A rental firm hires crop-spraying drones to farms and contractors, by the day and with the operator's own pick-up. It needs a folding battery quadcopter that sprays small, steep or wet fields where a tractor can't go. Hirers are trained for an hour, land hard, refill in a hurry and hose the machine down afterwards. One person must carry it, set it up and refill it without tools. The depot must be able to replace a broken arm, leg or part of the body and send the machine out again the next day.

The firm already owns chargers for 44.4 V lithium packs and stocks spray tips in ISO 10625 sizes. Both stay in use.

The maker assembles in-house and has milling, turning, sheet metal, welding and printing. Its suppliers cover forging, extrusion, casting, plastics, rubber, composites, gears, springs and electronics.

| Need | Target or limit |
|---|---|
| Liquid carried | 6 kg (6 L) |
| Hover, full tank, one battery | 0.14 h at 2,400 W |
| Mass with battery, tank empty | 13.5 kg at most |
| Folded, standing on its feet | within 800 × 700 × 520 mm |
| Lift available | at least 1.5 times full weight |
| Time to spray a full tank | 3.5 min at most |
| Sprayed strip | about 4 m wide |
| Landing with a full tank | 1 m/s without damage |
| Unfolding, and changing tank or battery | by hand, under 3 min in all |
| Environment | rain, spray chemicals, hosing down |
| Volume | 3,000 a year |
| Works cost with battery | 1,500 euros at most |

The designer's answer:

**What 19.5 kg in the air asks for**

1. *Rotors.* The pieces add up to about 13.0 kg with battery, and leads and hoses to an estimated 0.5 kg. That makes 13.5 kg empty and 19.5 kg full, or 48 N per rotor in hover. Propellers of 594 mm sweep 1.11 m² together. Ideal hover power is 191^1.5 / √(2 × 1.225 × 1.11) = 1.60 kW, so 2,400 W asks for an overall efficiency of 67%. Until a drive is measured I reckon with 57%, or 2,800 W. The rotors stand 968 mm apart across and 661 mm lengthwise, which leaves 67 mm between discs.

2. *Load cases.* I take 118 N as the most that one drive lifts. I take a 1 m/s landing as 6.5 g, an estimate: 1.2 kN, or 310 N per leg.

**Keeping the balance while the tank empties**

3. *Three bays.* Electronics sit in front, the tank amid the rotors and the battery upright behind. The liquid's centre lies about 30 mm ahead of the rotors' centre, and the empty craft's an estimated 20 mm behind it. Emptying the tank therefore moves the balance by 6 × 50 / 19.5 = 15 mm, from 5 to 20 mm behind, where the rear rotors lift 6% more than their even share. A battery laid over the tank would have to come off each time the tank is lifted out.

4. *Two tubs and two rails.* A one-piece body covers about 0.126 m². At 40 MPa in the mould it needs some 500 t of clamp; the front tub alone needs 230 t. I tie two PA6-GF30 tubs with 25 × 50 mm aluminium box rails, so the depot replaces only the broken end. Battery, drives and electronics should take most of the 1,500 euros. That rules out a body of cut carbon plate and favours mouldings at this volume.

**Folding past the tank**

5. *Sideways, on upright pins.* Arms hanging down would reach 303 + 45 = 348 mm below a hinge that is 282 mm up. The craft, 488 mm high as laid out, would have to stand 66 mm taller, at 554 mm, over the 520 mm limit. So the front arms fold back 127° and the rear ones forward 103°, outside them.

6. *A collar, not a latch.* Peak thrust bends the hinge with 118 × 0.303 = 36 N m. With a latch, faces about 35 mm apart in height would take that as 1 kN each, on small areas that wear loose. Instead two half-barrels are wedged together by a threaded collar on a 3° cone. Its 6 mm gap to the fork takes up 0.63 mm of diameter, so wear only moves the place where it comes tight. About three turns free it.

7. *Holding the folded arm.* Two rubber washers give an estimated 1.5 N m. An arm with rotor, about 0.9 kg at 0.25 m, stays put up to some 40° of tilt.

8. *Arm and root.* The 30 × 27 mm carbon tube sees 118 × 0.253 / 912 mm³ = 33 MPa where it leaves the hinge. It weighs 53 g; aluminium of that size would weigh 94 g. Inboard, an eight-sided aluminium tube is bolted between the tub's floor and a 2 mm brace. The arms push the brace together with 118 × 0.429 × cos 24° / 0.052 = 0.9 kN. At the rear the battery interrupts the body, so that brace is a closed frame; its two ties share 26 mm², at a mean of 34 MPa; whether either of them, only 2 mm thick, buckles has to be worked out.

**Turning and shutting the propellers**

9. *Direct drive.* Hover needs about 1.3 N m at an estimated 4,180 rpm. The motor gives 1.5 N m continuously and 3 N m at peak. At 180 rpm/V, 3 N m takes 57 A; the motor bears 60 A and its controller 80 A. A gearbox would add wear and gain nothing. Two 698 bearings carry the shaft. Their static rating is roughly 0.9 kN, and such small bearings take about a quarter of that along the shaft: 0.23 kN, against 118 N of thrust and 25 N of preload.

10. *Loose blades.* They swing on 6 mm pins, open by spin and fold by hand. At 118 N, or 4,180 × √(118 / 48) = 6,550 rpm, a blade pulls an estimated 2.15 kN: 2,150 / (10 × 8) = 27 MPa on average beside the bush. The peak at the hole and fatigue in moist nylon are still to be calculated, then proved by spinning. Each pin is held in both hub and cap.

**Liquid**

11. *Tank.* It drops in from above, so nobody lifts the craft to change it. Blown HDPE gives body, handle, neck and outlet in one piece. Off the craft it stands on a foot that keeps the outlet elbow 2 mm off the ground; that elbow shuts itself when the hose is pulled.

12. *Spray.* Four 015 tips give about 0.6 L/min each at 3 bar, so 6 L takes 2.5 min. That is 12 W of hydraulic work for a 60 W, 5 L/min diaphragm pump. The tips hang under the rotors, whose downwash spreads the strip, and end 40 mm above the ground.

**Hard landings**

13. *Skids.* Two bent 18 × 1.5 mm tubes, 412 mm apart, lean outward. Each leg sees about 310 × 0.107 / 296 mm³ = 112 MPa where it leaves its socket. Foam sleeves meet the ground.

**Current, leads and hoses**

14. *Supply.* The pack holds 11 Ah, or 488 Wh. One of 8 Ah would run dry: it holds 355 Wh, and 0.14 h of hover would take 364 Wh even with the craft 1.0 kg lighter. The pack stands 320 mm tall, as the well fills the rear brace's frame and it can only grow upward. Hover draws 2,800 / 44.4 = 63 A through a plug rated 60 A, which is too small. The flight controller caps the total at the plug's 120 A burst rating, which lifts (120 / 63)^⅔ = 1.54 times full weight. The flight controller has a 12 V converter to itself, so a short in radar, flow meter or tail lamp leaves it running.

15. *Across the hinges.* Leads lie in a flat wave inside each arm, with 38 mm of slack; folding draws 34 mm at most. The hose slides in from a bight under the belly. Leads to the other end of the craft run inside the rails.

**Making**

- Tubs, covers, guides, hinge halves, collars, leg sockets, rod mounts, blades, lenses, tank cap and foot: injection moulded, with draft. Arm ports are cut afterwards; cap and collar threads are turned.
- Pods, motor bases, bells, hubs and hub caps: die cast A380, machined only at seats, grooves, threads and drilled holes.
- Rails and root tubes: extruded, sawn, drilled and tapped.
- Braces, pump shelf and tray: flat laser-cut 5052 sheet.
- Shafts, pillars and spacers: turned; the shafts are then hardened and ground.
- Skids: bent in the softer T4 state, then aged. Tank: blow moulded, neck and spigot milled.
- Root rings and socket boot: pressed EPDM. Sleeves: moulded foam. Cap seal, pod gaskets and root bungs: die cut.
- Power board: four-layer FR4.
- Bought: motor parts, speed controllers, carbon tube, battery, pump, flow meter, radar, flight controller, receivers, bearings, nozzles, fittings and fasteners.

**Assembly and service**

1. Join tubs and rails, push in the root tubes, drop in pillars and spacers, and bolt the braces down.
2. Fit the skids.
3. Pin on the arms and screw the collars on. Build each motor with its controller on the bench, set it on the tube and clamp the pod from below.
4. Fit rods and nozzles, then the pump shelf.
5. Fit board, tray and socket; wire and test without propellers.
6. Close the covers; fit propellers, tank and battery.

For service the pod comes off downward and the controller stays with the motor, so no phase lead is unsoldered.

**Check against the brief**

| Target | Verdict |
|---|---|
| 6 L | To be tested: the estimated 6.45 L leaves 7% for thicker walls; fill the first tanks to confirm, and enlarge the mould if they fall short |
| 0.14 h at 2,400 W | Power missed by calculation: at an overall efficiency of 57% hover takes 2,800 W, or 392 of 488 Wh, which leaves about the usual fifth. Holding 2,400 W at this weight takes 67%, to be measured on one drive; short of that, blades or motors must change |
| 13.5 kg | Missed once latches, switches and a larger plug are in: without them the craft already stands at about 13.5 kg. What they weigh has to be saved elsewhere, and where has to be worked out; the two tubs, at 1.0 kg, and the tank, at 0.7 kg, come first |
| 800 × 700 × 520 mm | Met as laid out: about 700 × 616 × 488 mm over blades, skids and the battery's strap; the strap's height is to be measured on the pack chosen |
| 1.5 times weight | To be tested in bursts: 1.54 by calculation. Missed by the plug even in hover: its continuous 60 A is less than the 63 A drawn, so plug and socket must be a larger size, chosen for long climbs, and room for them in the rear cover has to be worked out; the chargers may then need an adapter. The motors bear the 1.5 × 1.3 = 1.95 N m only in bursts, as their continuous limit is 1.5 |
| 3.5 min | Met: 2.5 min at 3 bar |
| 4 m strip | To be tested |
| 1 m/s landing | To be tested; the nylon leg sockets, at an estimated 95 MPa, have the least margin: moist PA6-GF30 breaks at about 110 MPa, so they need a thicker barrel first |
| 3 min by hand | To be tested |
| Rain, spray chemicals, hosing | To be tested: foam seals, rubber rings and floor drains |
| 3,000 a year | Not shown: every made piece has a series process, but the hours of assembly must be added up |
| 1,500 euros | Not costed; moulded body and hinges, stock tube and bought drives serve it. Suppliers' prices are needed before release |
| Repair by the next day | To be timed: arms, skids and tubs are screwed on, but an arm's leads run to the board under the front cover |
| Chargers and tips in stock | Open: 44.4 V and size 015 suit them; the firm must say whether plugs and bayonet caps fit |

Weak spots:

- Tank and battery have no latch. Weight and foam pads hold them, so they change fast but can leave in a crash, and the craft can't be carried by the tank's handle, which leaves the one-person carry missed. Each needs a latch worked by hand, and where it takes hold has to be worked out; the tank's must bear the full craft hung from that handle, to be proved by a load test.
- No sensor tells that a collar is loose. Each hinge needs a switch that keeps the motors from arming until its collar is tight; as wear moves that place, what the switch senses has to be worked out.
- There is no main switch; radio disarm and the battery plug stop the craft. That plug lies between the rear rotors, so a cut-off within safe reach is still to be designed.
- The tank's flutes draw thin in blowing. The parison's wall must be programmed, and first shots cut up; no corner may be under 1.5 mm.

The model below still lacks the latches, the collar switches, the larger plug, the cut-off, the thicker leg sockets and the weight saving that makes room for them. I won't release it for building until all of them are in.

design.py (build123d, millimetres) builds the pieces and their assembly, and ends with product, the parts list, where each made piece names the folder of its shop programs. Its other words: bodies: what moves as one, the first standing still; joins: how the copies of a body hold; joints: a tree, each at 0 in the pose drawn; stops: copies that meet at the end of a range; cables: drawn only; order: each copy with the way it comes from, and how far; show: about six seconds of the product at work; yearly: how many are made in a year; spec: the ratings, loads, sizes and flows of such a product; drives: what moves each axis; tools: tool points with their payload; balances: it walks, flies, swims or balances. Part 1 of 4:

FILE: design.py
"""Folding crop-spraying quadcopter with a 6 L tank. +x is the aircraft's right, +y its nose."""
import functools
from math import atan2, cos, degrees, hypot, pi, radians, sin, tan

from build123d import *


# Layout
ROTOR_X, ROTOR_Y = 484, 330.5
ARM_Z, ARM_ANGLE, ARM_REACH = 282, 24, 303  # height of the tubes; off the cross line; hinge to rotor
CORNERS = [(1, 1), (-1, 1), (-1, -1), (1, -1)]  # front right, front left, rear left, rear right
PROP_ANGLE = 60
FOLD, FOLD_SECOND = 127, 103
BLADE_SWING, BLADE_STOWED, HUB_STOWED = 110, 93, 3
DRAFT = 1
M3, M3_COARSE, M4 = 3.4, 3.8, 4.5  # clearance holes

# Tubs: outlines are the right half, from the nose backward
FLOOR_Z, DECK_Z, TUB_WALL, BAY_Y = 252, 308, 3, 64
FRONT_PLAN = [(0, 318), (82, 291), (124, 225), (135, 146), (120, 105), (116, BAY_Y)]
FRONT_LEVELS = [(FLOOR_Z, [(0, 282), (71, 258), (113, 201), (133.5, 146), (119, 105), (115, BAY_Y + 1)]),
                (311, [(0, 301), (78, 276), (118.5, 214), (135, 146), (120, 105), (116, BAY_Y)]),
                (350, [(0, 319), (83, 293), (126.5, 230), (136, 146), (121, 105), (117, BAY_Y - 1)])]
FRONT_RIM = [(0, DECK_Z), (146, DECK_Z), (225, 335), (365, 351)]  # y, z
REAR_PLAN = [(116, -BAY_Y), (117, -113), (135, -144), (110, -199), (88, -207), (85, -213), (39, -244), (33, -257)]
TAIL_Y, TAIL_CHIN = -257, [(-257, 275), (-232, FLOOR_Z)]
WELL_Y, WELL_W, WELL_L, WELL_Z, WELL_DRAFT = -134, 69, 126, 150, 0.7  # inside, at its floor
WELL_SIDE_RIBS, WELL_END_RIBS, WELL_RIB_Z = (-110, -150, -190), (-24, 0, 24), 183
PORT_D, PORT_BORE, PORT_END, PORT_PLUG = 50, 43.5, -98, 9.5
PORT_FACE = {1: -84, -1: -91}  # along the arm from the hinge, front and rear
PORT_SQUEEZE = 0.4  # of the rubber ring, inside and outside
RIB, CHEEK_Z, COVER_BOSS = 2, 268, 7  # ribs and bosses inside the tubs
INSERT_M3, INSERT_M4 = (4, 5), (5, 8)  # across, long
FRONT_SCREWS = [(68, 287, 344), (114, 223, 339)]  # x, y, top of the boss
FRONT_CORES = (8, 14)  # how deep those bosses are cored
REAR_SCREWS = [(94, -192, DECK_Z), (41.5, -83, DECK_Z), (33, -232, DECK_Z)]
HOSE_ENTRY, HOSE_SIDE, GROMMET_HOLE = -171, -7.5, 12  # ways through the floor
LEAD_HOLE, LEAD_HOLE_D = (-11, 164), 16  # wide enough for the pump's plug
MAIN_D, DRIVE_D, PUMP_LEAD_D, LEAD_D, BEND = 5, 3.6, 3, 2.4, 3.1  # leads, and their bends in diameters
LEAD_WAYS = {"pump": (0, 3.5, PUMP_LEAD_D), "meter": (-2.6, -2, LEAD_D), "radar": (2.6, -2, LEAD_D)}  # in that hole's grommet: x, y, diameter
DRAIN, DRAIN_D = (62, 76), 3
BOARD_DRAIN_Y = 205  # the arms' cheeks dam the board's bay, so it has drains of its own
LAMP_W, LAMP_FOOT_W, LAMP_H = 30, 20, 21
GASKET_W, GASKET_T, GASKET_GAP, RIM_LIP = 2.5, 2, 1.3, 2.8  # foam strip under the covers
PAD_W, PAD_H, PAD_T, WELL_PAD_Z = 18, 20, 4, 290  # foam pads, squeezed by a third, grip the battery on all four sides
TANK_PAD_T, TANK_PAD_GAP = 6, 4  # those in the tank's flutes stay squeezed 25 to 42% on a stem that is 1 too wide or too narrow
PAD_RAMP = (6, 2.5)  # their lead-in at each end: long, deep

# Braces tie the tops of the root tubes to each other and to the rails
BRACE_T, BRACE_CORNER = 2, 3
BRACE_EDGE = [(103, 173), (117, 171), (121, 150), (111, 108), (111, 69), (87, 69)]
FRONT_BRACE = [(62, 156)] + BRACE_EDGE + [(84, 98), (68, 112)]
# The rear one is a closed frame round the battery well: its two ties carry the arms' moment from side to side in metal
REAR_BRACE = [(15, 211.8), (23, 220), (52, 220)] + BRACE_EDGE[:-1] + [(64, 69), (58, 65.7)]
BRACE_WINDOW, WINDOW_CORNER = [(39.6, 202.2), (39.6, 188), (54, 174), (54, 118), (39.6, 104), (39.6, 91), (46.5, 88), (46.5, 77), (38, 69.2)], 1
TIE_REBATE = (128, 5, -67.9)  # in the tub's front wall, for the front tie: wide, long, y
BRACE_SCREWS, BRACE_BOSS = [(43.5, 97), (43.5, 196)], 9.6  # they hold the well's mouth in the frame

# Side rails: 25 x 50 box section
RAIL_X, RAIL_W, RAIL_H, RAIL_L, RAIL_WALL = 99, 25, 50, 208, 1.5
RAIL_BOLT_X, RAIL_BOLTS_Y = 94, (75, 96)
RAIL_SPACER_D, RAIL_SPACER_BORE, RAIL_SPACER_HOLE, RAIL_SPACER_L = 6, 4.4, 6.2, RAIL_H - RAIL_WALL - 0.1  # dropped in through the top wall
NOTCH_GAP = 1.2  # beside each rail in the tubs' walls, filled by a foam strip
RAIL_LAND, RAIL_LAND_W = 4.4, 6  # the wall is thicker where it is tapped
RAIL_SCREW = (106.5, 90)  # the covers are screwed to the rails too
GUIDE_L, GUIDE_SCREW_Y, GUIDE_SCREW_Z = 56, 22, 285
GUIDE_FOOT_Z, GUIDE_KNEE_Z, GUIDE_RAMP = 273, 296, 8  # the tongue's top is a ramp that steers the tank in
TONGUE_W, TONGUE_DRAFT = 34, 0.5

# Covers: each facet is the plane through three corners
COVER_WALL = 2.2
NOSE, RIDGE, CHEEK_1, CHEEK_2 = (0, 318, 350), (0, 168, 398), (82, 291, 347), (124, 225, 339)
CREASE_1, CREASE_2, SHOULDER, HEEL = (59, 157, 393), (96, 139, 380), (135, 146, 312), (120, 103, 312)
FRONT_FACETS = [(NOSE, RIDGE, CHEEK_1), (CHEEK_1, CREASE_1, CHEEK_2), (CHEEK_2, CREASE_2, SHOULDER), (CREASE_2, SHOULDER, HEEL)]
SADDLE_FACETS = [(RIDGE, CREASE_1, (0, 162, 311)), (CREASE_1, CREASE_2, (92, 135, 311)), (CREASE_2, HEEL, (92, 135, 311))]
SADDLE_PADS, BLISTER_TOP = (45, 110), 312.4
REAR_EDGE_Z, REAR_DECK_Z, REAR_BEVEL = 312, 320, 5
WING_INSIDE = ((50, -65, 320), (40, -230, 320), (52, -65, 379))
WING_FRONT = ((0, -BAY_Y - 1, 320), (50, -BAY_Y - 1, 320), (0, -BAY_Y - 3, 379))
WING_BACK = ((85, -207, 320), (40, -238, 320), (46, -207, 360))
FIN_FACE = ((91, -67, 343.5), (71, -184, 351.5), (62, -67, 381.5))
WING_FACETS = [((104, -67, 320), (88, -203, 320), (101, -67, 332)), FIN_FACE, ((59, -67, 379), (40, -67, 379), (50, -207, 359)),
               WING_BACK, WING_INSIDE, WING_FRONT]
FIN_FIELD = [(-40, 342), (-178, 351.5), (-209, 375), (-209, 400), (-40, 400)]  # y, z of the sunken field on each fin, open to front and top
FIN_DEPTH, FIN_SLOPE = 3.8, 55
SOCKET_Y, SOCKET_W, SOCKET_L, SOCKET_PIN_X = -219, 25, 13, 6  # XT120 power socket
STOPPER_Z, STOPPER_L, STOPPER_GRIP = 29, 6, 0.25  # the plug on the boot's cap: above the deck, long, oversize a side
SOCKET_SCREW, BOOT_GRIP = (17, -226), 0.94  # the boot is stretched over the socket

# Tank
TANK_WALL, TANK_ROUND, TANK_GAP, TANK_SEAT_Z, TANK_FOOT_Z = 3, 8, 2, 311, 136
TANK_SIDE = ((118, 80, 334), (105, -56, 335), (95, 125, 391))
TANK_FACETS = [TANK_SIDE, ((118, 80, 334), (105, -56, 335), (116, 80, 313)),
               ((0, 160, 408), (0, 30, 431), (48, 30, 426)), ((48, 30, 426), (74, 32, 415), (95, 125, 392)),
               ((0, -62, 311), (0, -62, 411), (100, -60, 311)), ((96, -61, 311), (106, -48, 311), (88, -61, 360)),
               ((0, 166, 397), (58, 155, 392), (0, 156, 409)), ((58, 155, 392), (95, 137, 380), (92, 126, 393))]
TANK_STEP = ((0, 20, 432), (70, 25, 416), (0, 14, 422))  # across the top, down to the lower back
TANK_BACK = [((0, 20, 424), (0, -50, 412), (44, 20, 422)), ((44, 20, 422), (74, 22, 407), (69, -62, 388)), ((0, -62, 392), (60, -61, 390), (0, -48, 413))]
PANEL_DEPTH, PANEL_SLOPE = 7, 42
PANEL = [(104, 385), (76, 338), (-90, 336), (-90, 430), (-20, 424), (32, 408)]  # y, z of the sunken side panel
STEM_PLAN = [(0, 60), (49, 59), (74, 34), (74, -34), (49, -59), (0, -60)]
HAUNCH = 3.5  # where the stem meets the shoulder
FLUTE_W, FLUTE_DEPTH, FLUTE_FLANK = 26, 6, 7.5
HANDLE_PATH, HANDLE_W, HANDLE_T, HANDLE_BEND, HANDLE_ROUND = [(51, 405), (38, 458), (-51, 450), (-52, 385)], 28, 18, 12, 6
HANDLE_FEET = [((416, 48, 36, 42), (432, 26, 17, 44)), ((385, 44, 37, -42.5), (428, 26, 17, -51.3))]  # height, across, along, y of each blend's ends
CAP_Y, CAP_Z, CAP_TILT, CAP_D, CAP_H, CAP_LOBES = 115, 458, 13, 99, 25, 12
CAP_SCALLOP, CAP_SCALLOP_R = 1.3, 20  # shallow, to leave a wall over the cut thread
NECK_D, NECK_PITCH, NECK_TURNS, NECK_THREAD_Z, CAP_TOP, CAP_SEAL = 89, 6, 2, -21, 3, 2
NECK_RIDGE, NECK_CREST, NECK_FLANK, NECK_START, CREST_BREAK = 1.7, 1.6, 15, 15, 0.4  # trapezoidal, right-handed
CAP_BORE, CAP_GROOVE_TIP, CAP_RELIEF = NECK_D + 0.6, 2, (-11, -6)
CAP_GROOVE_D, CAP_GROOVE_Z = CAP_BORE + 2 * NECK_RIDGE, NECK_THREAD_Z + 0.2 - NECK_PITCH * NECK_START / 360
CAP_SEAL_D, CAP_SEAL_BORE, CAP_SEAL_T = CAP_BORE + 0.6, 81, 3  # closed-cell foam, squeezed to CAP_SEAL by hand
VENT_STEM, VENT_HOLE, VENT_AT = 2, 1.5, 3.2
NECK_TOP, NECK_BLEND, HANDLE_BLEND = -CAP_TOP - CAP_SEAL, 5, 3
FOOT_H, FOOT_T, PRONG_RAMP = 43, 2.5, (10, 16)  # the prongs' lead-in: across, high
SPIGOT_D, SPIGOT_END, SPIGOT_KEY, SPIGOT_MOUTH = 30, 118.5, (34, 46, 2.2), 2.5  # the outlet is blown with the tank; its oval root keys the foot
SPIGOT_PITCH, SPIGOT_TURNS, SPIGOT_THREAD_Z, SPIGOT_RIDGE, SPIGOT_CREST = 4, 3, 120.5, 1.3, 1.2  # trapezoidal, right-handed
STRAINER_D, OUTLET_Z, COUPLING_L, SEAL_T, SEAL_SQUEEZE = 22, 103, 24, 2, 0.4
FOOT_NUT_H, NUT_AF, NUT_GAP = 5, 38, 2  # the union nut can go NUT_GAP further before it meets the foot's nut
OUTLET_SEAT = SPIGOT_END - SEAL_T + SEAL_SQUEEZE
OUTLET_END = OUTLET_SEAT - 2

# Arm: stations along it count from the hinge pin
ROOT_AF, ROOT_WALL, ROOT_FROM, ROOT_TO = 35, 2, -154, -4
ROOT_LAND, ROOT_LAND_W = 4.5, 8.2  # the wall is thicker where it is tapped and bolted
ROOT_BOLTS, SLEEVE_SCREWS = (-106, -146), (-52, -22)
PILLAR_HOLE, PILLAR_D, PILLAR_HEAD, PILLAR_BORE, LEAD_IN = 6.5, 6.4, 11, 4.2, 0.4
# The hinge's socket is moulded with draft. A parallel land on each side of each row of screws bears on the extrusion
SOCKET_AF, SOCKET_DRAFT, SOCKET_LAND_W, SOCKET_LAND_AT = ROOT_AF + 0.25, 0.5, 2.5, 4
SCREW_PAD_D, SCREW_PAD_H = 7.5, 2
# Ways through the bung in the root tube's mouth: aside (the hinge pin lies at minus), up, diameter
BUNG_WAYS, BUNG_T, BUNG_GRIP = {"plus": (-9.5, 1.2, DRIVE_D), "minus": (-7.5, 6.8, DRIVE_D), "signal": (-9, -4.2, LEAD_D), "hose": (2, -6, 8)}, 4, 0.6
SLEEVE_AF, SLEEVE_FROM, BAND, BAND_H = 42, -60, 8, 26.5
PIN_OFF, PIN_D, KNUCKLE_R, FORK_GAP = 23, 5, 5.5, 35
KNUCKLE_H, FRICTION_T = 32.5, 1.5  # two rubber washers, squeezed 0.25 each, hold a folded arm with about 1.5 N m
FORK = [(-BAND, BAND_H), (BAND, BAND_H), (BAND, -PIN_OFF - 3), (3, -PIN_OFF - 8), (-12, -PIN_OFF - 8), (-18, -PIN_OFF - 2), (-18, -14), (-BAND, -6)]
FORK_POCKETS = [([(-5.5, 24), (5.5, 24), (5.5, 14), (-5.5, 14)], 16.8), ([(-5.5, 12), (5.5, 12), (5.5, 1), (-5.5, 1)], 15),
                ([(-5.5, -1), (5.5, -1), (5.5, -18.5), (-0.6, -15.8), (-0.6, -10.6), (-5.5, -6.6)], 21.3),
                ([(-7, -8.5), (-2.6, -11.6), (-2.6, -14.6), (-7.6, -20.2), (-15.5, -20.2), (-15.5, -15)], 4),
                ([(-15.5, -22), (-5.5, -22), (-5.5, -26), (-2.5, -28.8), (-11.5, -28.8), (-15.5, -24.5)], 20.6)]
TUBE_D, TUBE_WALL, TUBE_FROM, TUBE_SHORT = 30, 1.5, 2, 43  # it ends TUBE_SHORT before the rotor
FERRULE_D, CRADLE_D, CRADLE_TO, WEB_T = 34, 41, 50, 5.8
# The collar wedges both halves together on a cone. Its gap to the fork takes up 0.63 on the diameter, twice what the mouldings scatter
LOCK_TAPER, COLLAR_GAP = 3, 6
LOCK_D, LOCK_PITCH, LOCK_TURNS, LOCK_START, LOCK_FLANK = 43, 6, 3, 3, 15  # trapezoidal, right-handed
LOCK_CREST, LOCK_PLAY, LOCK_RELIEF = 2.2, 0.2, (21.5, 30.5)
GROOVE_D, GROOVE_TIP = LOCK_D + 2 * LOCK_PLAY, LOCK_CREST + LOCK_PLAY
CROSS_PIN_AT, CROSS_PIN_TURNS, CROSS_PIN_D, CROSS_PIN_L, CROSS_PIN_HEAD = 35, (50, 130), 3, 5, 5.4  # they end flush with the tube's bore
COLLAR_D, COLLAR_L, COLLAR_RIBS, COLLAR_TURNS = 51, 56, 24, 7.5
HOSE_D, HOSE_Z, HOSE_HOLE_AT, HOSE_SLOT = 8, -5, -59, (24, 9.6)  # the hole counts from the rotor

# Drive pod and motor: origin on the rotor's axis, level with the tube
POD_R, POD_DEPTH, POD_WALL, POD_NOSE, POD_NOSE_W = 36, 18, 2.2, 37, 42
CLAMP_TO, CLAMP_R, CLAMP_SCREWS, CLAMP_SPAN, CLAMP_PIN = -86, 17.6, (-68, -78), 21, -54
CLAMP_SLIT, CLAMP_SLIT_FROM, CLAMP_PIN_Z = 0.6, -47, 19.2
CLAMP_RIB_PITCH, CLAMP_RIB_H, CLAMP_RIBS = 7.5, 1.4, {1: 7, -1: 5}  # above and below
LID_T, LID_SCREW = 3, (22, 18)
POD_RIM, POD_GASKET_W, POD_GASKET_T = -1, 3, 1.5  # the lid sits on the screws' bosses, and squeezes a foam gasket on the lower rim
POD_DRAIN_X, LAMP_HOLE_Z, LAMP_HOLE_D = -35, -10.8, 5  # the lamp's leads are sealed in their hole with the lens's glue
# The speed controller hangs on the lid with the motor, so the pod comes off without pulling a phase lead
ESC_D, ESC_FROM, ESC_TO, ESC_H, ESC_EAR, ESC_SCREWS = 65, -29, 27, 14.3, 5.5, [(21, 0), (-21, 0)]
ESC_BOARD_Z, HEAT_PAD = -11, (32, 30, 2)  # its board lies bare under the phase leads; a pad takes its heat to the pod's floor
PHASE_HOLE, PHASE_HOLE_D = (0, 23.5), 12
PHASE_WAYS = [(2.9 * cos(radians(turn)), 2.9 * sin(radians(turn)), DRIVE_D) for turn in (90, 210, 330)]  # in that hole's grommet: x, y, diameter
BEARING_BORE, BEARING_D, BEARING_W, BEARINGS_Z = 8, 19, 6, (5, 20)  # 698 bearings
TOWER_TOP = BEARINGS_Z[1] + BEARING_W + 2
PRELOAD_Z = BEARINGS_Z[0] - 1  # a wave spring under the lower outer ring presses both bearings against the lip
CIRCLIP_Z, CIRCLIP_GROOVE = PRELOAD_Z - 1.1, 20  # DIN 472 19 x 1
SHAFT_END, SHAFT_TAP = BEARINGS_Z[0] + 0.5, 8
SPACER_L = BEARINGS_Z[1] - BEARINGS_Z[0] - BEARING_W
SHAFT_SPACER_BORE, SHAFT_SPACER_D = 8.1, 10.5  # between the inner rings
SPACER_RIM_D, SPACER_RIM_Z = 18.4, (1.5, 3.5)  # keeps it in line until the shaft is in
STATOR_D, STATOR_H, STATOR_BORE, STATOR_Z, SLOTS, POLES = 62, 15, 25, 9, 24, 28
BELL_D, BELL_SPIGOT, BELL_SEAT_Z, BELL_TOP_Z, SHAFT_HEAD = 70, 66.8, 29, 39, 11
HUB_SCREW, HUB_POST, BLADE_PIVOT, HUB_BAR_R = (6, 9), 12.5, 25, 9
HUB_FOOT_Z, HUB_SEAT_Z, HUB_CAP_Z, HUB_CAP_T, HUB_CAP_LAND = 43, 49, 58.1, 3.8, 1.6
# The faces that set the propeller's plane, and those under its screws, are machined and left bare
BELL_LAND_D, BLADE_LAND_D, BLADE_LAND_H, SPOT_FACE_D, SPOT_FACE_Z = 32, 13, 0.5, 6, HUB_FOOT_Z - 0.3
PILOT_D, PILOT_TOP, HUB_TAP = 5, 44.5, 10  # the shaft's ground tip centres the hub
BLADE_ROOT_R, BLADE_ROOT_T, BLADE_BUSH, PROP_PITCH = 9, 8, 8, 224
BLADE_PIN, PIN_SEAT, PIN_IN_HUB, PIN_IN_CAP, SHIM_T = 6, 6.05, 5, 4.2, 0.5  # the pin is shut in between hub and cap
# radius, leading edge, trailing edge, share of the full twist, thickness
BLADE_ROWS = [(31, 7.6, -7.6, 0, 5), (43, 9.5, -12, 0.25, 4.5), (58, 11, -27, 0.58, 4.2), (76, 12, -39, 0.8, 4.2), (100, 12, -37, 0.95, 4),
              (150, 11.5, -30, 1, 3.5), (210, 11, -21.5, 1, 2.8), (262, 10.3, -14, 1, 2.2), (285, 9.8, -10.5, 1, 1.9), (293, 7.5, -7.5, 1, 1.7),
              (297, 3.5, -3, 1, 1.5)]
BLADE_SPINE = [(7.2, 7.6), (6.2, 6.4), (2.2, 4.8), (0.6, 2)]  # half width and thickness of the root's tongue, at the first rows

# Spray rod
ROD_X, ROD_D, ROD_TOP, ROD_END, MOUNT_SCREW, MOUNT_Z, MOUNT_END = -5, 14, -38, -186, 10, -21, -77
INLET_Z, INLET_ANGLE, UNION_FROM, UNION_L, VALVE_Z, NOZZLE_Z = -74, 42, 25, 36, -199, -217
INLET_D, PUSH_IN, NOZZLE_LUG = 9, 12, (-13, ROD_END + 9)  # the hose runs down inside the rod to a push-in port in the nozzle

# Landing gear
SKID_X, SKID_D, SKID_WALL, SKID_BEND, SKID_RAKE = 206, 18, 1.5, 55, 35
LEG_X, LEG_Y, LEG_SHORT, LEG_SOCKET_L, LEG_BOLT_AT = 90, 156, 15, 48, 34
LEG_SCREW, LEG_FLANGE_T, LEG_BOSS = (10, 20), 4, 14.2
LEG_ROOT = -11  # the slanted barrel starts above the flange, so that it joins it all round
FOAM_D, FOAM_BORE, FOAM_L, FOAM_Y = 34, 17.5, 176, 142

# Pump, radar and avionics
PUMP_Y, PUMP_Z, SHELF_Z, SHELF_T = 226, 216, 185, 2
PUMP_FOOT = SHELF_Z + SHELF_T
PUMP_PORT, PUMP_ELBOW_X, PUMP_BACK, PUMP_COLLET_Y = 25, 56, 150, -14
G_QUARTER, G_PITCH, G_DEEP = 13.16, 1.337, 8  # G1/4 ports
SHELF_PLAN = [(44, 209), (44, 127), (72, 127), (72, 107), (44, 107), (44, 72), (-80, 72), (-80, 100), (-44, 106), (-44, 209)]
SHELF_CORNER, TRAY_CORNER = 2.5, 4
SHELF_POSTS = [(-22, 108), (22, 108), (-36, 202), (36, 202)]
TEES, TEE_Z, TEE_HOLE = [(-74, 84, -90), (-33, 84, 0), (33, 84, 0)], 194.5, (-9.5, 9.5)  # x, y, turn
TEE_ARM = 19
PUMP_SCREWS = [(x, y) for x in (-22, 22) for y in (160, 186)]
RADAR_Y, RADAR_W, RADAR_L, RADAR_SCREWS = 156, 90, 68, [(x, y) for x in (-36, 36) for y in (134, 176)]
RADAR_TOP = SHELF_Z - 4
METER_Y, METER_L, METER_SCREWS = 165, 32, [(-38, 152), (-38, 164)]
METER_TOP = PUMP_Z + 14
BOARD_Y, BOARD_Z, BOARD_W, BOARD_L, BOARD_HOLE = 222, 266, 104, 68, (46, 28)  # avionics
BOARD_T, BOARD_PLUGS, BOARD_PLUG_Y, BOARD_INLET = 1.6, (34, -34, -22, 22), -22, (7.5, -25)
PLUG_PITCH, PLUG_TALL = 7.2, 20  # XT60
BOARD_PUMP, BOARD_PORT_Y, BOARD_PORTS, BOARD_LINK = (-8, -10), 2, {"lamp": -22, "meter": -11, "radar": 1}, (26, 9)
TRAY_POST, TRAY_T = 40, 1.5
TRAY_SLOT, TRAY_SLOTS = (20, 8), [(-26, 8), (26, 8)]
CONTROL_W, CONTROL_L, CONTROL_Y, MODULE_W, MODULE_L, MODULE_Y = 72, 36, 205, 26, 30, 138
SATELLITE_D, SATELLITE_Y, RADIO_W, RADIO_X = 42, 278, 20, -50
MAST_H, MAST_SPOTS = 30, [(-14, -5), (14, -5)]  # the compass stands high in the nose, 110 from the main leads

# Battery
BATTERY_W, BATTERY_L, BATTERY_H = 67, 124, 320
BATTERY_Z = WELL_Z + TUB_WALL
BATTERY_TOP = BATTERY_Z + BATTERY_H
PLUG_Z, PLUG_H, LEAD_Z = REAR_DECK_Z + 1, 21, BATTERY_TOP - 20

# Worked out from the sizes above
HINGE_X = ROTOR_X - ARM_REACH * cos(radians(ARM_ANGLE))
HINGE_Y = ROTOR_Y - ARM_REACH * sin(radians(ARM_ANGLE))
FLOOR_TOP = FLOOR_Z + TUB_WALL
SKID_LEAN = atan2(SKID_X - LEG_X, FLOOR_Z - FOAM_D / 2)
LEG_WAY = Vector(sin(SKID_LEAN), tan(radians(SKID_RAKE)), -cos(SKID_LEAN)).normalized()
LEG_SLANT = degrees(atan2(hypot(LEG_WAY.X, LEG_WAY.Y), -LEG_WAY.Z))
TRAY_Z = BOARD_Z + BOARD_T + TRAY_POST
RAIL_TOP = FLOOR_TOP + RAIL_H
BRACE_TOP, RIM_Z = RAIL_TOP + BRACE_T, DECK_Z - GASKET_GAP
PILLAR_UP, PILLAR_DOWN = RAIL_TOP - ARM_Z - ROOT_AF / 2, ROOT_AF - ROOT_LAND
TANK_PAD_Z = GUIDE_KNEE_Z - 1 - PAD_H / 2
GUIDE_TIP = STEM_PLAN[2][0] - FLUTE_DEPTH + TANK_PAD_GAP - (RAIL_TOP + 3 - TANK_PAD_Z) * tan(radians(TONGUE_DRAFT))
GUIDE_SCREW_UP = GUIDE_SCREW_Z - FLOOR_TOP - RAIL_H / 2  # above the rail's middle
NOTCH_W = RAIL_W + 2 * NOTCH_GAP
BLADE_Z = HUB_SEAT_Z + SHIM_T + BLADE_ROOT_T / 2
UP = (Align.CENTER, Align.CENTER, Align.MIN)
CUT = Mode.SUBTRACT
FLIP = Rot(180, 0, 0)


def arm_place(sx, sy):
    """On the tube's axis at the hinge, x outward."""
    return Pos(sx * HINGE_X, sy * HINGE_Y, ARM_Z) * Rot(0, 0, degrees(atan2(sy * sin(radians(ARM_ANGLE)), sx * cos(radians(ARM_ANGLE)))))


def leg_place(sx, sy):
    """Under the tub where the leg's axis meets it, x the way the leg leans."""
    return Pos(sx * LEG_X, sy * LEG_Y, FLOOR_Z) * Rot(0, 0, degrees(atan2(sy * LEG_WAY.Y, sx * LEG_WAY.X)))


def at(place, x=0, y=0, z=0):
    return tuple((place * Pos(x, y, z)).position)


def four(x, y):
    return [(sx * x, sy * y) for sx, sy in CORNERS]


def both(half):
    """A whole outline from its right half."""
    return list(half) + [(-x, y) for x, y in reversed(half) if x]


def setback(points, by):
    """The outline with each side moved inward: by one distance, or by one for each side."""
    count = len(points)
    by = by if isinstance(by, list) else [by] * count
    sides = list(zip(points, points[1:] + points[:1]))
    turn = 1 if sum(a[0] * b[1] - b[0] * a[1] for a, b in sides) > 0 else -1
    lines = []
    for (a, b), d in zip(sides, by):
        long = hypot(b[0] - a[0], b[1] - a[1])
        nx, ny = turn * (a[1] - b[1]) / long, turn * (b[0] - a[0]) / long
        lines.append((nx, ny, nx * a[0] + ny * a[1] + d))
    return [((c * e - f * b) / (a * e - d * b), (a * f - d * c) / (a * e - d * b)) for (a, b, c), (d, e, f) in zip(lines[-1:] + lines, lines)]


def stack(levels, plane=Plane.XY):
    """A flat-sided loft through (height, outline)."""
    return Solid.make_loft([Wire.make_polygon([plane.from_local_coords((x, y, z)) for x, y in points]) for z, points in levels], ruled=True)


def prism(points, z0, z1, draft=DRAFT, plane=Plane.XY):
    """An outline at z0, drawn to z1 and narrowing on the way."""
    return stack([(z0, points), (z1, setback(points, abs(z1 - z0) * tan(radians(draft))))], plane)


def spindle(points, half, draft=DRAFT, plane=Plane.XY):
    """An outline on the parting plane, narrowing to both sides."""
    end = setback(points, half * tan(radians(draft)))
    return stack([(-half, end), (0, points), (half, end)], plane)


def oblong(w, l, x=0, y=0, corner=0):
    if corner:
        return [(x + a, y + b) for a, b in both([(w / 2 - corner, l / 2), (w / 2, l / 2 - corner), (w / 2, corner - l / 2), (w / 2 - corner, -l / 2)])]
    return [(x + a, y + b) for a, b in four(w / 2, l / 2)]


def octagon(across):
    return oblong(across, across, corner=across * (1 - tan(pi / 8)) / 2)


def peg(start, way, d, length, draft=0):
    """A round boss or hole from start along way, narrowing by draft."""
    plane = Plane(start, z_dir=way)
    return Solid.make_cone(d / 2, d / 2 - length * tan(radians(draft)), length, plane) if draft else Solid.make_cylinder(d / 2, length, plane)


def post(x, y, z0, z1, d, draft=DRAFT):
    return peg((x, y, z0), (0, 0, z1 - z0), d, abs(z1 - z0), draft)


def rib(a, b, z0, z1, thick=RIB):
    """An upright rib from a to b, of that thickness at its free edge."""
    way = (Vector(b) - Vector(a)).normalized()
    side = Vector(-way.Y, way.X) * (thick / 2)
    return prism([(p.X, p.Y) for p in (Vector(a) + side, Vector(b) + side, Vector(b) - side, Vector(a) - side)], z1, z0, -0.6)


def faceted(facets, inside, inset=0, sides=(1, -1), low=200):
    """The convex body behind the facets and their mirror images, above the height low."""
    body = Solid.make_box(600, 900, 600 - low, Plane((-300, -450, low)))
    for corners in facets:
        for side in sides:
            a, b, c = (Vector(side * x, y, z) for x, y, z in corners)
            out = (b - a).cross(c - a).normalized()
            out *= 1 if out.dot(a - Vector(inside)) > 0 else -1
            if max(out.dot(Vector(v) - a) for v in body.vertices()) > 1e-4 - inset:
                body = body.split(Plane(a - out * inset, z_dir=out), Keep.BOTTOM)
    return body


def height_on(corners, x, y):
    a, b, c = map(Vector, corners)
    n = (b - a).cross(c - a)
    return a.Z - (n.X * (x - a.X) + n.Y * (y - a.Y)) / n.Z


def on_facet(corners, spots):
    """A side facet's plane, and where the spots (y, z) lie in it."""
    a, b, c = map(Vector, corners)
    plane = Plane(a, z_dir=(c - a).cross(b - a))
    local = [plane.to_local_coords(Vector(height_on([(p.Y, p.Z, p.X) for p in (a, b, c)], y, z), y, z)) for y, z in spots]
    return plane, [(p.X, p.Y) for p in local]


def turned(points, axis=Axis.Z, arc=360):
    """A body of revolution from (radius, height); about X, from (station, radius)."""
    return Solid.revolve(Face(Wire.make_polygon([(a, 0, b) for a, b in points])), arc, axis)


def helix(section, pitch, turns, z=0):
    """A right-handed ridge about Z from its section in (radius, height), starting on +x."""
    middle = sum(r for r, _ in section) / len(section)
    path = Wire([Edge.make_helix(pitch, pitch * turns, middle)])
    return Pos(0, 0, z) * Solid.sweep(Face(Wire.make_polygon([(r, 0, h) for r, h in section])), path, is_frenet=True)


def tooth(root, crest, width, flank):
    """A thread's section from the radius root to the radius crest, where it has that width."""
    foot = width / 2 + abs(crest - root) * tan(radians(flank))
    return [(root, -foot), (crest, -width / 2), (crest, width / 2), (root, foot)]


def outer_chamfer(d, z, way):
    """The lead-in at the end z of a spigot that runs on that way along Z."""
    return turned([(d / 2 - LEAD_IN, z), (d / 2 + 0.1, z), (d / 2 + 0.1, z + way * (LEAD_IN + 0.1))])


def other_side(shape):
    return shape.mirror(Plane.YZ)


# ---------------------------------------------------------------- body

def front_hull(inset=0, floor=FLOOR_Z):
    """The front tub's outside, or with inset the room in it, before the rim is cut."""
    levels = [(z, setback(both(half), inset)) for z, half in FRONT_LEVELS]
    return stack(levels) if floor == FLOOR_Z else stack(levels).split(Plane.XY.offset(floor), Keep.TOP)


def above_rim(lift=0):
    return prism([(y, z + lift) for y, z in FRONT_RIM] + [(FRONT_RIM[-1][0], 500), (FRONT_RIM[0][0], 500)], -200, 200, 0, Plane.YZ)


def rear_hull(inset=0, floor=FLOOR_Z, top=DECK_Z):
    plan = setback(both(REAR_PLAN), inset)
    (y0, z0), (y1, z1) = TAIL_CHIN
    return prism(plan, DECK_Z, floor).fuse(*([prism(plan, DECK_Z, top, -DRAFT)] if top > DECK_Z else [])).clean() & faceted(
        [((0, y0, z0), (50, y0, z0), (0, y1, z1))], (0, 0, 300), inset, (1,))


def well(grow, z0, z1):
    """The inside of the battery well between two heights, grown all round."""
    plan = setback(oblong(WELL_W, WELL_L, y=WELL_Y), -grow - (z0 - WELL_Z - TUB_WALL) * tan(radians(WELL_DRAFT)))
    return prism(plan, z0, z1, -WELL_DRAFT)


def well_rim(grow):
    """The well's mouth grown all round, and drawn forward to the tub's front wall."""
    grow += (DECK_Z - WELL_Z - TUB_WALL) * tan(radians(WELL_DRAFT))
    return both([(WELL_W / 2 + grow, -BAY_Y - 1), (WELL_W / 2 + grow, WELL_Y - WELL_L / 2 - grow)])


def port_bores(sy):
    return [arm_place(sx, sy) * peg((PORT_FACE[sy], 0, 0), (-1, 0, 0), PORT_BORE, PORT_FACE[sy] - PORT_END) for sx in (1, -1)]


def rail_notch(sy, grow=0):
    return prism(oblong(NOTCH_W + 2 * grow, 9, RAIL_X, sy * BAY_Y), FLOOR_TOP - grow, DECK_Z + 1, -0.6)


def lamp_notch(grow=0):
    return prism(lamp_outline(0.1 + grow, 1), -TAIL_Y - 6, -TAIL_Y + 1, 0, Plane.XZ)


def tub_fittings(sy):
    """What both tubs have on their right side: (cheeks, saddles and bosses; bores)."""
    arm, leg = arm_place(1, sy), leg_place(1, sy)
    seat = ARM_Z - ROOT_AF / 2
    flat = lambda x, y: at(arm, x, y)[:2]
    inner = -228 if sy > 0 else -192
    solid = [rib(flat(-70, side * (ROOT_AF / 2 + 1.6)), flat(inner, side * (ROOT_AF / 2 + 1.6)), FLOOR_Z + 1, CHEEK_Z, 2.4) for side in (1, -1)]
    solid += [rib(flat(s, -19), flat(s, 19), FLOOR_Z + 1, seat - 1) for s in ROOT_BOLTS]
    solid += [post(*flat(s, 0), FLOOR_Z + 1, seat, 10.5) for s in ROOT_BOLTS]
    solid += [rib(flat(ROOT_FROM - 1.3, 0), flat(ROOT_FROM - 1.3, sy * 19), FLOOR_Z + 1, CHEEK_Z - 0.5)]  # the root tube stops here
    solid += [post(*at(leg, x, y)[:2], FLOOR_Z + 1, seat - 0.5, 10) for x, y in four(*LEG_SCREW)]
    solid += [rib((RAIL_X - NOTCH_W / 2 - 1.3, sy * (BAY_Y + 2)), (RAIL_X - NOTCH_W / 2 - 1.3, sy * RAIL_L / 2), FLOOR_Z + 1, CHEEK_Z)]
    bores = [post(*flat(s, 0), seat, seat - INSERT_M4[1] - 1.5, INSERT_M4[0], 0) for s in ROOT_BOLTS]
    bores += [post(*at(leg, x, y)[:2], FLOOR_Z, FLOOR_Z + INSERT_M4[1] + 1.5, INSERT_M4[0], 0) for x, y in four(*LEG_SCREW)]
    bores += [post(RAIL_BOLT_X, sy * y, FLOOR_Z, FLOOR_TOP + 1, M4, 0) for y in RAIL_BOLTS_Y]
    bores += [rail_notch(sy), post(DRAIN[0], sy * DRAIN[1], FLOOR_Z, FLOOR_TOP + 1, DRAIN_D, 0)]
    bores += [post(*flat(HOSE_ENTRY, sy * HOSE_SIDE), FLOOR_Z - 1, FLOOR_TOP + 1, GROMMET_HOLE, 0)]
    return solid, bores


@functools.cache
def front_tub_moulding():
    inside = front_hull(TUB_WALL / 2, FLOOR_Z + 1)
    fittings, bores = tub_fittings(1)
    with BuildPart() as tub:
        add(front_hull())
        # grille slots under the nose, and a sunken panel on each cheek
        for side in (1, -1):
            add(front_details(side), mode=CUT)
        # along the twisted flanks a lip carries the rim out to the cover's edge
        add(prism(both(FRONT_PLAN), DECK_Z - 10, 360, 0) & prism(oblong(300, 60, y=183), DECK_Z - 10, 360, 0) & above_rim(-GASKET_GAP - RIM_LIP))
        add([front_hull(TUB_WALL, FLOOR_TOP), above_rim(-GASKET_GAP)], mode=CUT)
        # ribs and bosses
        fittings += [rib((23, 172), (23, 300), FLOOR_Z + 1, BOARD_Z - 5), rib((-1, BOARD_Y), (135, BOARD_Y), FLOOR_Z + 1, BOARD_Z - 5)]
        fittings += [post(x, y + BOARD_Y, FLOOR_Z + 1, BOARD_Z, 8) for x, y in four(*BOARD_HOLE) if x > 0]
        fittings += [post(x, y, FLOOR_Z + 1, FLOOR_Z + 9, 8) for x, y in SHELF_POSTS if x > 0]
        fittings += [cover_boss(*spot) for spot in FRONT_SCREWS]
        right = Solid.make_box(200, 400, 200, Plane((0, 0, 200)))
        for piece in fittings:
            piece = piece & inside & right
            add([piece, other_side(piece)])
        bores += [post(x, y, z + 1, z - 6.5, INSERT_M3[0], 0) + post(x, y, z - 6, z - deep, 3.8, 0.6) for (x, y, z), deep in zip(FRONT_SCREWS, FRONT_CORES)]
        bores += [post(x, y + BOARD_Y, BOARD_Z, BOARD_Z - 8, INSERT_M3[0], 0) for x, y in four(*BOARD_HOLE) if x > 0]
        bores += [post(x, y, FLOOR_Z, FLOOR_Z + 6.5, INSERT_M3[0], 0) for x, y in SHELF_POSTS if x > 0]
        bores += [post(DRAIN[0], BOARD_DRAIN_Y, FLOOR_Z, FLOOR_TOP + 1, DRAIN_D, 0)]
        add(bores + [other_side(b) for b in bores], mode=CUT)
        add(post(*LEAD_HOLE, FLOOR_Z - 1, FLOOR_TOP + 1, LEAD_HOLE_D, 0), mode=CUT)
    return tub.part


def make_front_tub():
    with BuildPart() as tub:
        add(front_tub_moulding())
        add(port_bores(1), mode=CUT)
    return tub.part


def cover_boss(x, y, z, d=COVER_BOSS):
    return post(x, y, z, FLOOR_Z + 1, d, -0.6)


def front_details(side):
    skin = front_hull(-5) - front_hull(1.2)
    slots = [prism(oblong(4.5, 80, side * x, 280), FLOOR_Z - 1, 288) for x in range(8, 48, 9)]
    panel = prism([(side * x, y) for x, y in [(54, 300), (54, 240), (80, 225), (125, 262)]], FLOOR_Z - 1, 296)
    return [skin & s for s in slots + [panel]]


REAR_BOSSES = [(*spot, COVER_BOSS) for spot in REAR_SCREWS + [(*SOCKET_SCREW, DECK_Z)]] + [(x, -y, RAIL_TOP, BRACE_BOSS) for x, y in BRACE_SCREWS]


@functools.cache
def rear_tub_moulding():
    inside = rear_hull(TUB_WALL / 2, FLOOR_Z + 1)
    fittings, bores = tub_fittings(-1)
    with BuildPart() as tub:
        add(rear_hull())
        # grooves in the chin
        chin = rear_hull(-3, FLOOR_Z - 3) - rear_hull(1.2, FLOOR_Z - 4)
        add([chin & prism(oblong(3.5, 30, x, TAIL_Y + 7), FLOOR_Z - 1, TAIL_CHIN[0][1] + 3) for x in range(-24, 25, 8)], mode=CUT)
        add(rear_hull(TUB_WALL, FLOOR_TOP, DECK_Z + 1), mode=CUT)
        # battery well, with gussets under the tub
        add(well(TUB_WALL - 0.2, WELL_Z, FLOOR_Z + 1))
        add(prism(setback(oblong(WELL_W, WELL_L, y=WELL_Y), -5), FLOOR_Z + 1, DECK_Z, 0.6) & inside)
        for y in WELL_SIDE_RIBS:
            gusset = stack([(WELL_RIB_Z, oblong(2, 1.6, WELL_W / 2 + 1.6, y)), (FLOOR_Z + 1, oblong(14, 3.2, WELL_W / 2 + 9, y))])
            add([gusset, other_side(gusset)])
        for x in WELL_END_RIBS:
            add(stack([(WELL_RIB_Z, oblong(1.6, 2, x, WELL_Y - WELL_L / 2 - 1.6)), (FLOOR_Z + 1, oblong(3.2, 14, x, WELL_Y - WELL_L / 2 - 9))]))
        add(prism(oblong(300, 600), RIM_Z, DECK_Z + 1, 0), mode=CUT)
        add(prism(oblong(*TIE_REBATE[:2], y=TIE_REBATE[2]), RAIL_TOP, DECK_Z, -DRAFT), mode=CUT)
        fittings += [cover_boss(*spot) for spot in REAR_BOSSES]
        fittings += [rib((WELL_W / 2 + 3, y), (x, y), FLOOR_Z + 1, RAIL_TOP, 0.8 * d) for x, y, _, d in REAR_BOSSES if WELL_W / 2 < x < WELL_W / 2 + 10]
        for piece in fittings:
            piece = piece & inside
            add([piece, other_side(piece)])
        add(well(0, WELL_Z + TUB_WALL, DECK_Z + 1), mode=CUT)
        with BuildSketch(Plane.XY.offset(WELL_Z)):
            with Locations([(0, WELL_Y + y) for y in (-36, 0, 36)]):
                SlotOverall(34, 10)
        extrude(amount=TUB_WALL, mode=CUT)
        for x, y, z, _ in REAR_BOSSES:  # the bosses are cored from both ends
            bores += [post(x, y, z + 1, z - 6.5, INSERT_M3[0], 0) + post(x, y, z - 6, z - 21, 3.8, 0.6), post(x, y, FLOOR_Z - 1, z - 25, 5.4, 0.8)]
        add(bores + [other_side(b) for b in bores], mode=CUT)
        add(lamp_notch(), mode=CUT)
    return tub.part


def make_rear_tub():
    with BuildPart() as tub:
        add(rear_tub_moulding())
        add(port_bores(-1), mode=CUT)
    return tub.part


def lamp_outline(grow=0, over=0):
    return both([(LAMP_W / 2 + grow + over * 0.2, RIM_Z + over), (LAMP_FOOT_W / 2 + grow, RIM_Z - LAMP_H)])


def make_tail_lens():
    """Slides down into the notch in the tail; its flange lies behind the wall."""
    with BuildPart() as lens:
        add(prism(lamp_outline(), -TAIL_Y - 3.6, -TAIL_Y + 1, DRAFT, Plane.XZ))
        add(prism(oblong(LAMP_W + 5, LAMP_H + 2, y=RIM_Z - LAMP_H / 2 - 1), -TAIL_Y - 3.6, -TAIL_Y - 5.4, DRAFT, Plane.XZ))
        add(prism(setback(lamp_outline(), 2.2), -TAIL_Y - 5.4, -TAIL_Y - 1, 2, Plane.XZ), mode=CUT)
        # rows of prisms spread the light
        add([prism(oblong(3.4, 3.4, 4 * (n - (count - 1) / 2), RIM_Z - 3.5 - 4.6 * row), -TAIL_Y + 1, -TAIL_Y + 1.5, 50, Plane.XZ)
             for row, count in enumerate((6, 6, 5, 5)) for n in range(count)])
    return lens.part


BRACE_BOLTS = [(RAIL_BOLT_X, y) for y in RAIL_BOLTS_Y] + [at(arm_place(1, 1), s)[:2] for s in ROOT_BOLTS]
COVERED_BOLTS = [(side * x, y) for x, y in BRACE_BOLTS if y < SHOULDER[1] + 5 for side in (1, -1)]


def front_shell(inset=0):
    """The front cover's outside or inside, reaching below its rim."""
    dome = faceted(FRONT_FACETS, (0, 200, 320), inset, low=290)
    plan = prism(setback(both(FRONT_PLAN), inset - 0.3), 290, 420)
    saddle = faceted(SADDLE_FACETS, (0, 100, 350), -inset, low=280)
    return (dome & plan) - saddle


def above_front_parting():
    """Over the tub's rim; under the tank it stays level with the deck, so that the saddle's floor and wall close on each other."""
    wide, front = 2 * CREASE_2[0], RIDGE[1]
    return above_rim() + prism(oblong(wide, front - BAY_Y, y=(front + BAY_Y) / 2), DECK_Z, FRONT_RIM[2][1], -DRAFT)


def front_seats():
    """x, y, boss and seat height of each screw of the front cover."""
    return [(x, y, z, round(min(height_on(f, x, y) for f in FRONT_FACETS) - 1.5)) for x, y, z in FRONT_SCREWS]

@functools.cache
def make_front_cover():
    with BuildPart() as cover:
        add(front_shell())
        low_plan = FRONT_PLAN[3:]
        add(prism(setback(both([(130, 175)] + low_plan), -0.5), DECK_Z, DECK_Z + COVER_WALL) & prism(setback(both(FRONT_PLAN), 0.1), DECK_Z, 320))
        add([post(x, y, DECK_Z + 1, BLISTER_TOP, 13, 15) for x, y in COVERED_BOLTS])  # blisters over the bolts' heads
        add(front_shell(COVER_WALL), mode=CUT)
        add([post(x, y, DECK_Z, BLISTER_TOP - 1.2, 8.4, 6) for x, y in COVERED_BOLTS], mode=CUT)
        add(above_front_parting(), mode=Mode.INTERSECT)
        for side in (1, -1):
            add(post(side * SADDLE_PADS[0], SADDLE_PADS[1], DECK_Z + 1, TANK_SEAT_Z + SADDLE_PADS[0] * tan(radians(DRAFT)) - 0.15, 16, 10))
            for x, y, z, seat in front_seats():
                add(post(side * x, y, z, seat + 4, 8.4, -DRAFT) & front_shell(COVER_WALL / 2))
                add(post(side * x, y, seat, seat + 12, 6.2, -3), mode=CUT)
                add(post(side * x, y, z - 1, seat + 1, M3_COARSE, 0), mode=CUT)
            add(post(side * RAIL_SCREW[0], RAIL_SCREW[1], BRACE_TOP, DECK_Z + 1, 7.4, -DRAFT))
            add(post(side * RAIL_SCREW[0], RAIL_SCREW[1], BRACE_TOP, DECK_Z + 5, M3, 0), mode=CUT)
    return cover.part


def rear_shell(inset=0):
    low = DECK_Z - inset
    plan = both(REAR_PLAN)
    bevel = [REAR_BEVEL] * 7 + [14] + [REAR_BEVEL] * 7 + [0.5]
    deck = setback(plan, [b + inset * (0.7 if b > 1 else 1) for b in bevel])
    base = stack([(low, setback(plan, inset)), (REAR_EDGE_Z - inset * 0.3, setback(plan, inset + 0.1)), (REAR_DECK_Z - inset, deck)])
    face, field = on_facet(FIN_FACE, FIN_FIELD)
    wing = faceted(WING_FACETS, (70, -130, 325), inset, (1,), REAR_DECK_Z - 0.5 - inset)
    wing -= prism(setback(field, -inset * tan(radians(90 - FIN_SLOPE) / 2)), -FIN_DEPTH - inset, 2, -FIN_SLOPE, face)
    wing &= prism(setback(deck, 0.2 + inset * 0.3), REAR_EDGE_Z, 400)
    return base + wing + other_side(wing)


@functools.cache
def make_rear_cover():
    with BuildPart() as cover:
        add(rear_shell())
        add(rear_shell(COVER_WALL), mode=CUT)
        add(prism(well_rim(COVER_WALL), DECK_Z, REAR_DECK_Z - 1, -WELL_DRAFT) & rear_shell(COVER_WALL / 2))  # skirt down to the well
        for x, y, z in REAR_SCREWS + [(RAIL_SCREW[0], -RAIL_SCREW[1], BRACE_TOP)]:
            for side in (1, -1):
                add(post(side * x, y, z, REAR_DECK_Z - 1, 7.4, -DRAFT))
                add(post(side * x, y, REAR_DECK_Z - 0.5, REAR_DECK_Z + 40, 6.2, -1), mode=CUT)
                add(post(side * x, y, REAR_DECK_Z, z, M3, -0.6), mode=CUT)
        add(well(0, DECK_Z - 1, REAR_DECK_Z + 1), mode=CUT)
        add(prism(oblong(SOCKET_W + 0.2, SOCKET_L + 0.2, y=SOCKET_Y), REAR_DECK_Z - 3, REAR_DECK_Z + 1, -DRAFT), mode=CUT)
    return cover.part


def gasket_strip(plan, z0, z1):
    return prism(setback(both(plan), 0.4), z0, z1, 0) - prism(setback(both(plan), 0.4 + GASKET_W), z0, z1, 0)


def gasket_fillers(sy):
    """The rails lie lower than the rim: a second layer makes up the step."""
    return [prism(oblong(NOTCH_W + 1, GASKET_W, side * RAIL_X, sy * (BAY_Y + 0.4 + GASKET_W / 2)), RAIL_TOP, RIM_Z, 0) for side in (1, -1)]


def make_front_gasket():
    with BuildPart() as gasket:
        add(gasket_strip(FRONT_PLAN, RAIL_TOP, 360) & above_rim(-GASKET_GAP))
        add(above_rim(GASKET_T - GASKET_GAP), mode=CUT)
        add(gasket_fillers(1))
    return gasket.part


def make_rear_gasket():
    top = RIM_Z + GASKET_T
    with BuildPart() as gasket:
        add(gasket_strip(REAR_PLAN, RIM_Z, top))
        add(prism(well_rim(GASKET_W), RIM_Z, top, 0) - prism(well_rim(0.2), RIM_Z, top, 0))
        add([post(side * x, y, RIM_Z, top, 7.6, 0) for x, y, _ in REAR_SCREWS for side in (1, -1)], mode=CUT)
        add(gasket_fillers(-1))
    return gasket.part


def make_notch_seal():
    """Stands on the tub's floor against a rail's flank; x runs outward from its adhesive face."""
    with BuildPart() as strip:
        Box(GASKET_T, GASKET_W, RAIL_H, align=(Align.MIN, Align.CENTER, Align.MIN))
    return strip.part


def make_grip_pad():
    """z runs outward from its adhesive face."""
    long, deep = PAD_RAMP
    with BuildPart() as pad:
        with BuildSketch(Plane.YZ):
            Polygon(*both([(PAD_H / 2, 0), (PAD_H / 2, PAD_T - deep), (PAD_H / 2 - long, PAD_T)]), align=None)
        extrude(amount=PAD_W / 2, both=True)
    return pad.part


FRONT_BRACE_PLAN, REAR_BRACE_PLAN, BRACE_WINDOW_PLAN = both(FRONT_BRACE), both(REAR_BRACE), both(BRACE_WINDOW)
FRONT_BRACE_HOLES = [(side * x, y, d) for x, y, d in [(*spot, M4) for spot in BRACE_BOLTS] + [(*RAIL_SCREW, M3_COARSE)] for side in (1, -1)]
REAR_BRACE_HOLES = FRONT_BRACE_HOLES + [(side * x, y, M3_COARSE) for x, y in BRACE_SCREWS for side in (1, -1)]


def plate(plan, corner, holes, thick):
    """A clockwise outline with rounded corners, and holes as (x, y, diameter)."""
    with BuildPart() as part:
        with BuildSketch() as outline:
            Polygon(*plan[::-1], align=None)
            fillet(outline.vertices(), corner)
            for x, y, d in holes:
                with Locations((x, y)):
                    Circle(d / 2, mode=CUT)
        extrude(amount=thick)
    return part.part


def make_front_brace():
    return plate(FRONT_BRACE_PLAN, BRACE_CORNER, FRONT_BRACE_HOLES, BRACE_T)


def make_rear_brace():
    """Drawn like the front one, and fitted turned half round."""
    with BuildPart() as brace:
        add(plate(REAR_BRACE_PLAN, BRACE_CORNER, REAR_BRACE_HOLES, BRACE_T))
        add(plate(BRACE_WINDOW_PLAN, WINDOW_CORNER, [], BRACE_T), mode=CUT)
    return brace.part


def rail_hollow():
    """The extrusion's inside, with a land for the cover screws and one for the guide's."""
    x, z, land = RAIL_W / 2 - RAIL_WALL, RAIL_H / 2 - RAIL_WALL, RAIL_LAND - RAIL_WALL
    step, low, high = RAIL_SCREW[0] - RAIL_X - RAIL_LAND_W / 2, GUIDE_SCREW_UP - RAIL_LAND_W / 2, GUIDE_SCREW_UP + RAIL_LAND_W / 2
    return [(x, -z), (x, z - land), (step, z - land), (step, z), (-x, z), (-x, high), (land - x, high), (land - x, low), (-x, low), (-x, -z)]


def make_side_rail():
    with BuildPart() as rail:
        with BuildSketch(Plane.XZ):
            Rectangle(RAIL_W, RAIL_H)
            Polygon(*rail_hollow(), align=None, mode=CUT)
        extrude(amount=RAIL_L / 2, both=True)
        with Locations([(RAIL_BOLT_X - RAIL_X, side * y) for y in RAIL_BOLTS_Y for side in (1, -1)]):
            Hole(M4 / 2)
            with Locations((0, 0, RAIL_H / 2)):
                Hole(RAIL_SPACER_HOLE / 2, 2 * RAIL_WALL)
        add([post(RAIL_SCREW[0] - RAIL_X, side * RAIL_SCREW[1], RAIL_H / 2, RAIL_H / 2 - RAIL_LAND, 3, 0) for side in (1, -1)], mode=CUT)
        add([peg((-RAIL_W / 2, y, GUIDE_SCREW_UP), (1, 0, 0), 3, RAIL_LAND) for y in (-GUIDE_SCREW_Y, GUIDE_SCREW_Y)], mode=CUT)
    return rail.part


def make_rail_spacer():
    """Stands on the rail's lower wall and is held upright by its hole in the upper one."""
    return ring(RAIL_SPACER_BORE, RAIL_SPACER_D, RAIL_SPACER_L)


# ---------------------------------------------------------------- tank

CAP_PLACE = Pos(0, CAP_Y, CAP_Z) * Rot(-CAP_TILT, 0, 0)


def stem_plan(inset):
    """The stem's outline with a flute in each side, set in."""
    (x, _), half = STEM_PLAN[2], FLUTE_W / 2
    flute = [(x, half + FLUTE_FLANK), (x - FLUTE_DEPTH, half), (x - FLUTE_DEPTH, -half), (x, -half - FLUTE_FLANK)]
    return setback(both(STEM_PLAN[:3] + flute + STEM_PLAN[3:]), inset)


@functools.cache
def tank_cores():
    """Shoulder, stem and the handle's feet, set in by the radius that rounds their edges."""
    r = TANK_ROUND
    seat = ((0, 0, TANK_SEAT_Z), (0, 50, TANK_SEAT_Z), (100, 0, TANK_SEAT_Z + 100 * tan(radians(DRAFT))))
    front, back = (faceted(TANK_FACETS + top + [seat], (0, 80, 360), r) for top in ([TANK_STEP], TANK_BACK))
    shoulder = (front + back) & faceted(SADDLE_FACETS, (0, 100, 350), r + TANK_GAP)
    side, spots = on_facet(TANK_SIDE, PANEL)
    panel = prism(setback(spots, -10), 0, -r - PANEL_DEPTH, PANEL_SLOPE, side)
    stem = prism(stem_plan(r), TANK_FOOT_Z + r, TANK_SEAT_Z + 20, 0)
    feet = [stack([(z, oblong(across - 2 * r, along - 2 * r, y=y)) for z, across, along, y in ends]) for ends in HANDLE_FEET]
    return [(shoulder - panel - other_side(panel)).clean(), stem, *feet]


def rounded(core, radius):
    with BuildPart() as body:
        add(core)
        offset(amount=radius, kind=Kind.ARC)
    return body.part


def tank_haunch(inset):
    """Slopes at 45 degrees from the stem out to the shoulder; behind, the two are all but flush."""
    plan, start = stem_plan(TANK_ROUND), TANK_SEAT_Z - HAUNCH + inset * tan(pi / 8)
    behind = [max(a[1], b[1]) < STEM_PLAN[3][1] for a, b in zip(plan, plan[1:] + plan[:1])]
    with BuildPart() as haunch:
        for grow in (-1, HAUNCH + 4):
            with BuildSketch(Plane.XY.offset(start + grow)):
                Polygon(*setback(plan, [1 if back else -grow for back in behind])[::-1], align=None)
                offset(amount=TANK_ROUND - inset)
        loft(ruled=True)
    return haunch.part


def tank_handle(inset):
    with BuildPart() as handle:
        with BuildLine(Plane.YZ) as path:
            FilletPolyline(*HANDLE_PATH, radius=HANDLE_BEND)
        with BuildSketch(Plane(path.line @ 0, x_dir=(1, 0, 0), z_dir=path.line % 0)) as section:
            w, t = HANDLE_W / 2, HANDLE_T / 2
            Polygon(*setback(both([(0, t), (w, t - 0.6), (w, 0.6 - t), (0, -t)]), inset)[::-1], align=None)
            fillet([v for v in section.vertices() if abs(v.X) > 1], HANDLE_ROUND - inset)
        sweep()
    return handle.part


@functools.cache
def tank_skin(inset=0):
    shoulder, stem, front_foot, rear_foot = (rounded(core, TANK_ROUND - inset) for core in tank_cores())
    with BuildPart() as skin:
        add(shoulder)
        add(CAP_PLACE * post(0, 0, NECK_TOP + inset, -70, NECK_D - 2 * inset, 0))
        fillet([edge for edge in skin.edges(Select.NEW) if edge.center().Z < CAP_Z - CAP_H], NECK_BLEND + inset)
        for foot in (front_foot, rear_foot):
            add(foot)
            fillet(skin.edges(Select.NEW), HANDLE_BLEND + inset)
        for part in (stem, tank_haunch(inset), tank_handle(inset)):
            add(part)
    return skin.part


def blown_tooth(d, ridge, width):
    """A thread's section on the diameter d, with the edges of its crest broken so that the skin reaches them."""
    foot, (r, low), *_ = tooth(d / 2 - 0.4, d / 2 + ridge, width, NECK_FLANK)
    half = [foot, (r - CREST_BREAK, low - CREST_BREAK * tan(radians(NECK_FLANK))), (r, low + CREST_BREAK * 0.7)]
    return half + [(r, -z) for r, z in reversed(half)]


def neck_thread():
    ridge = blown_tooth(NECK_D, NECK_RIDGE, NECK_CREST)
    return CAP_PLACE * Rot(0, 0, NECK_START) * helix(ridge, NECK_PITCH, NECK_TURNS, NECK_THREAD_Z)


def oval(across, along, z0, z1):
    with BuildPart() as boss:
        with BuildSketch(Plane.XY.offset(z0)):
            SlotOverall(along, across, rotation=90)
        extrude(amount=z1 - z0)
    return boss.part


def spigot(end=SPIGOT_END):
    """The outlet under the tank."""
    across, along, high = SPIGOT_KEY
    return oval(across, along, TANK_FOOT_Z - high, TANK_FOOT_Z + 1) + post(0, 0, end, TANK_FOOT_Z, SPIGOT_D, 0)


def bell_mouth(duct, z):
    """A duct that opens upward at z, over an edge that the blown wall leaves rounded."""
    with BuildPart() as mouth:
        add(duct)
        add(post(0, 0, z, z + 1, 2 * SPIGOT_D, 0))
        fillet(mouth.edges(Select.NEW), SPIGOT_MOUTH)
    return mouth.part
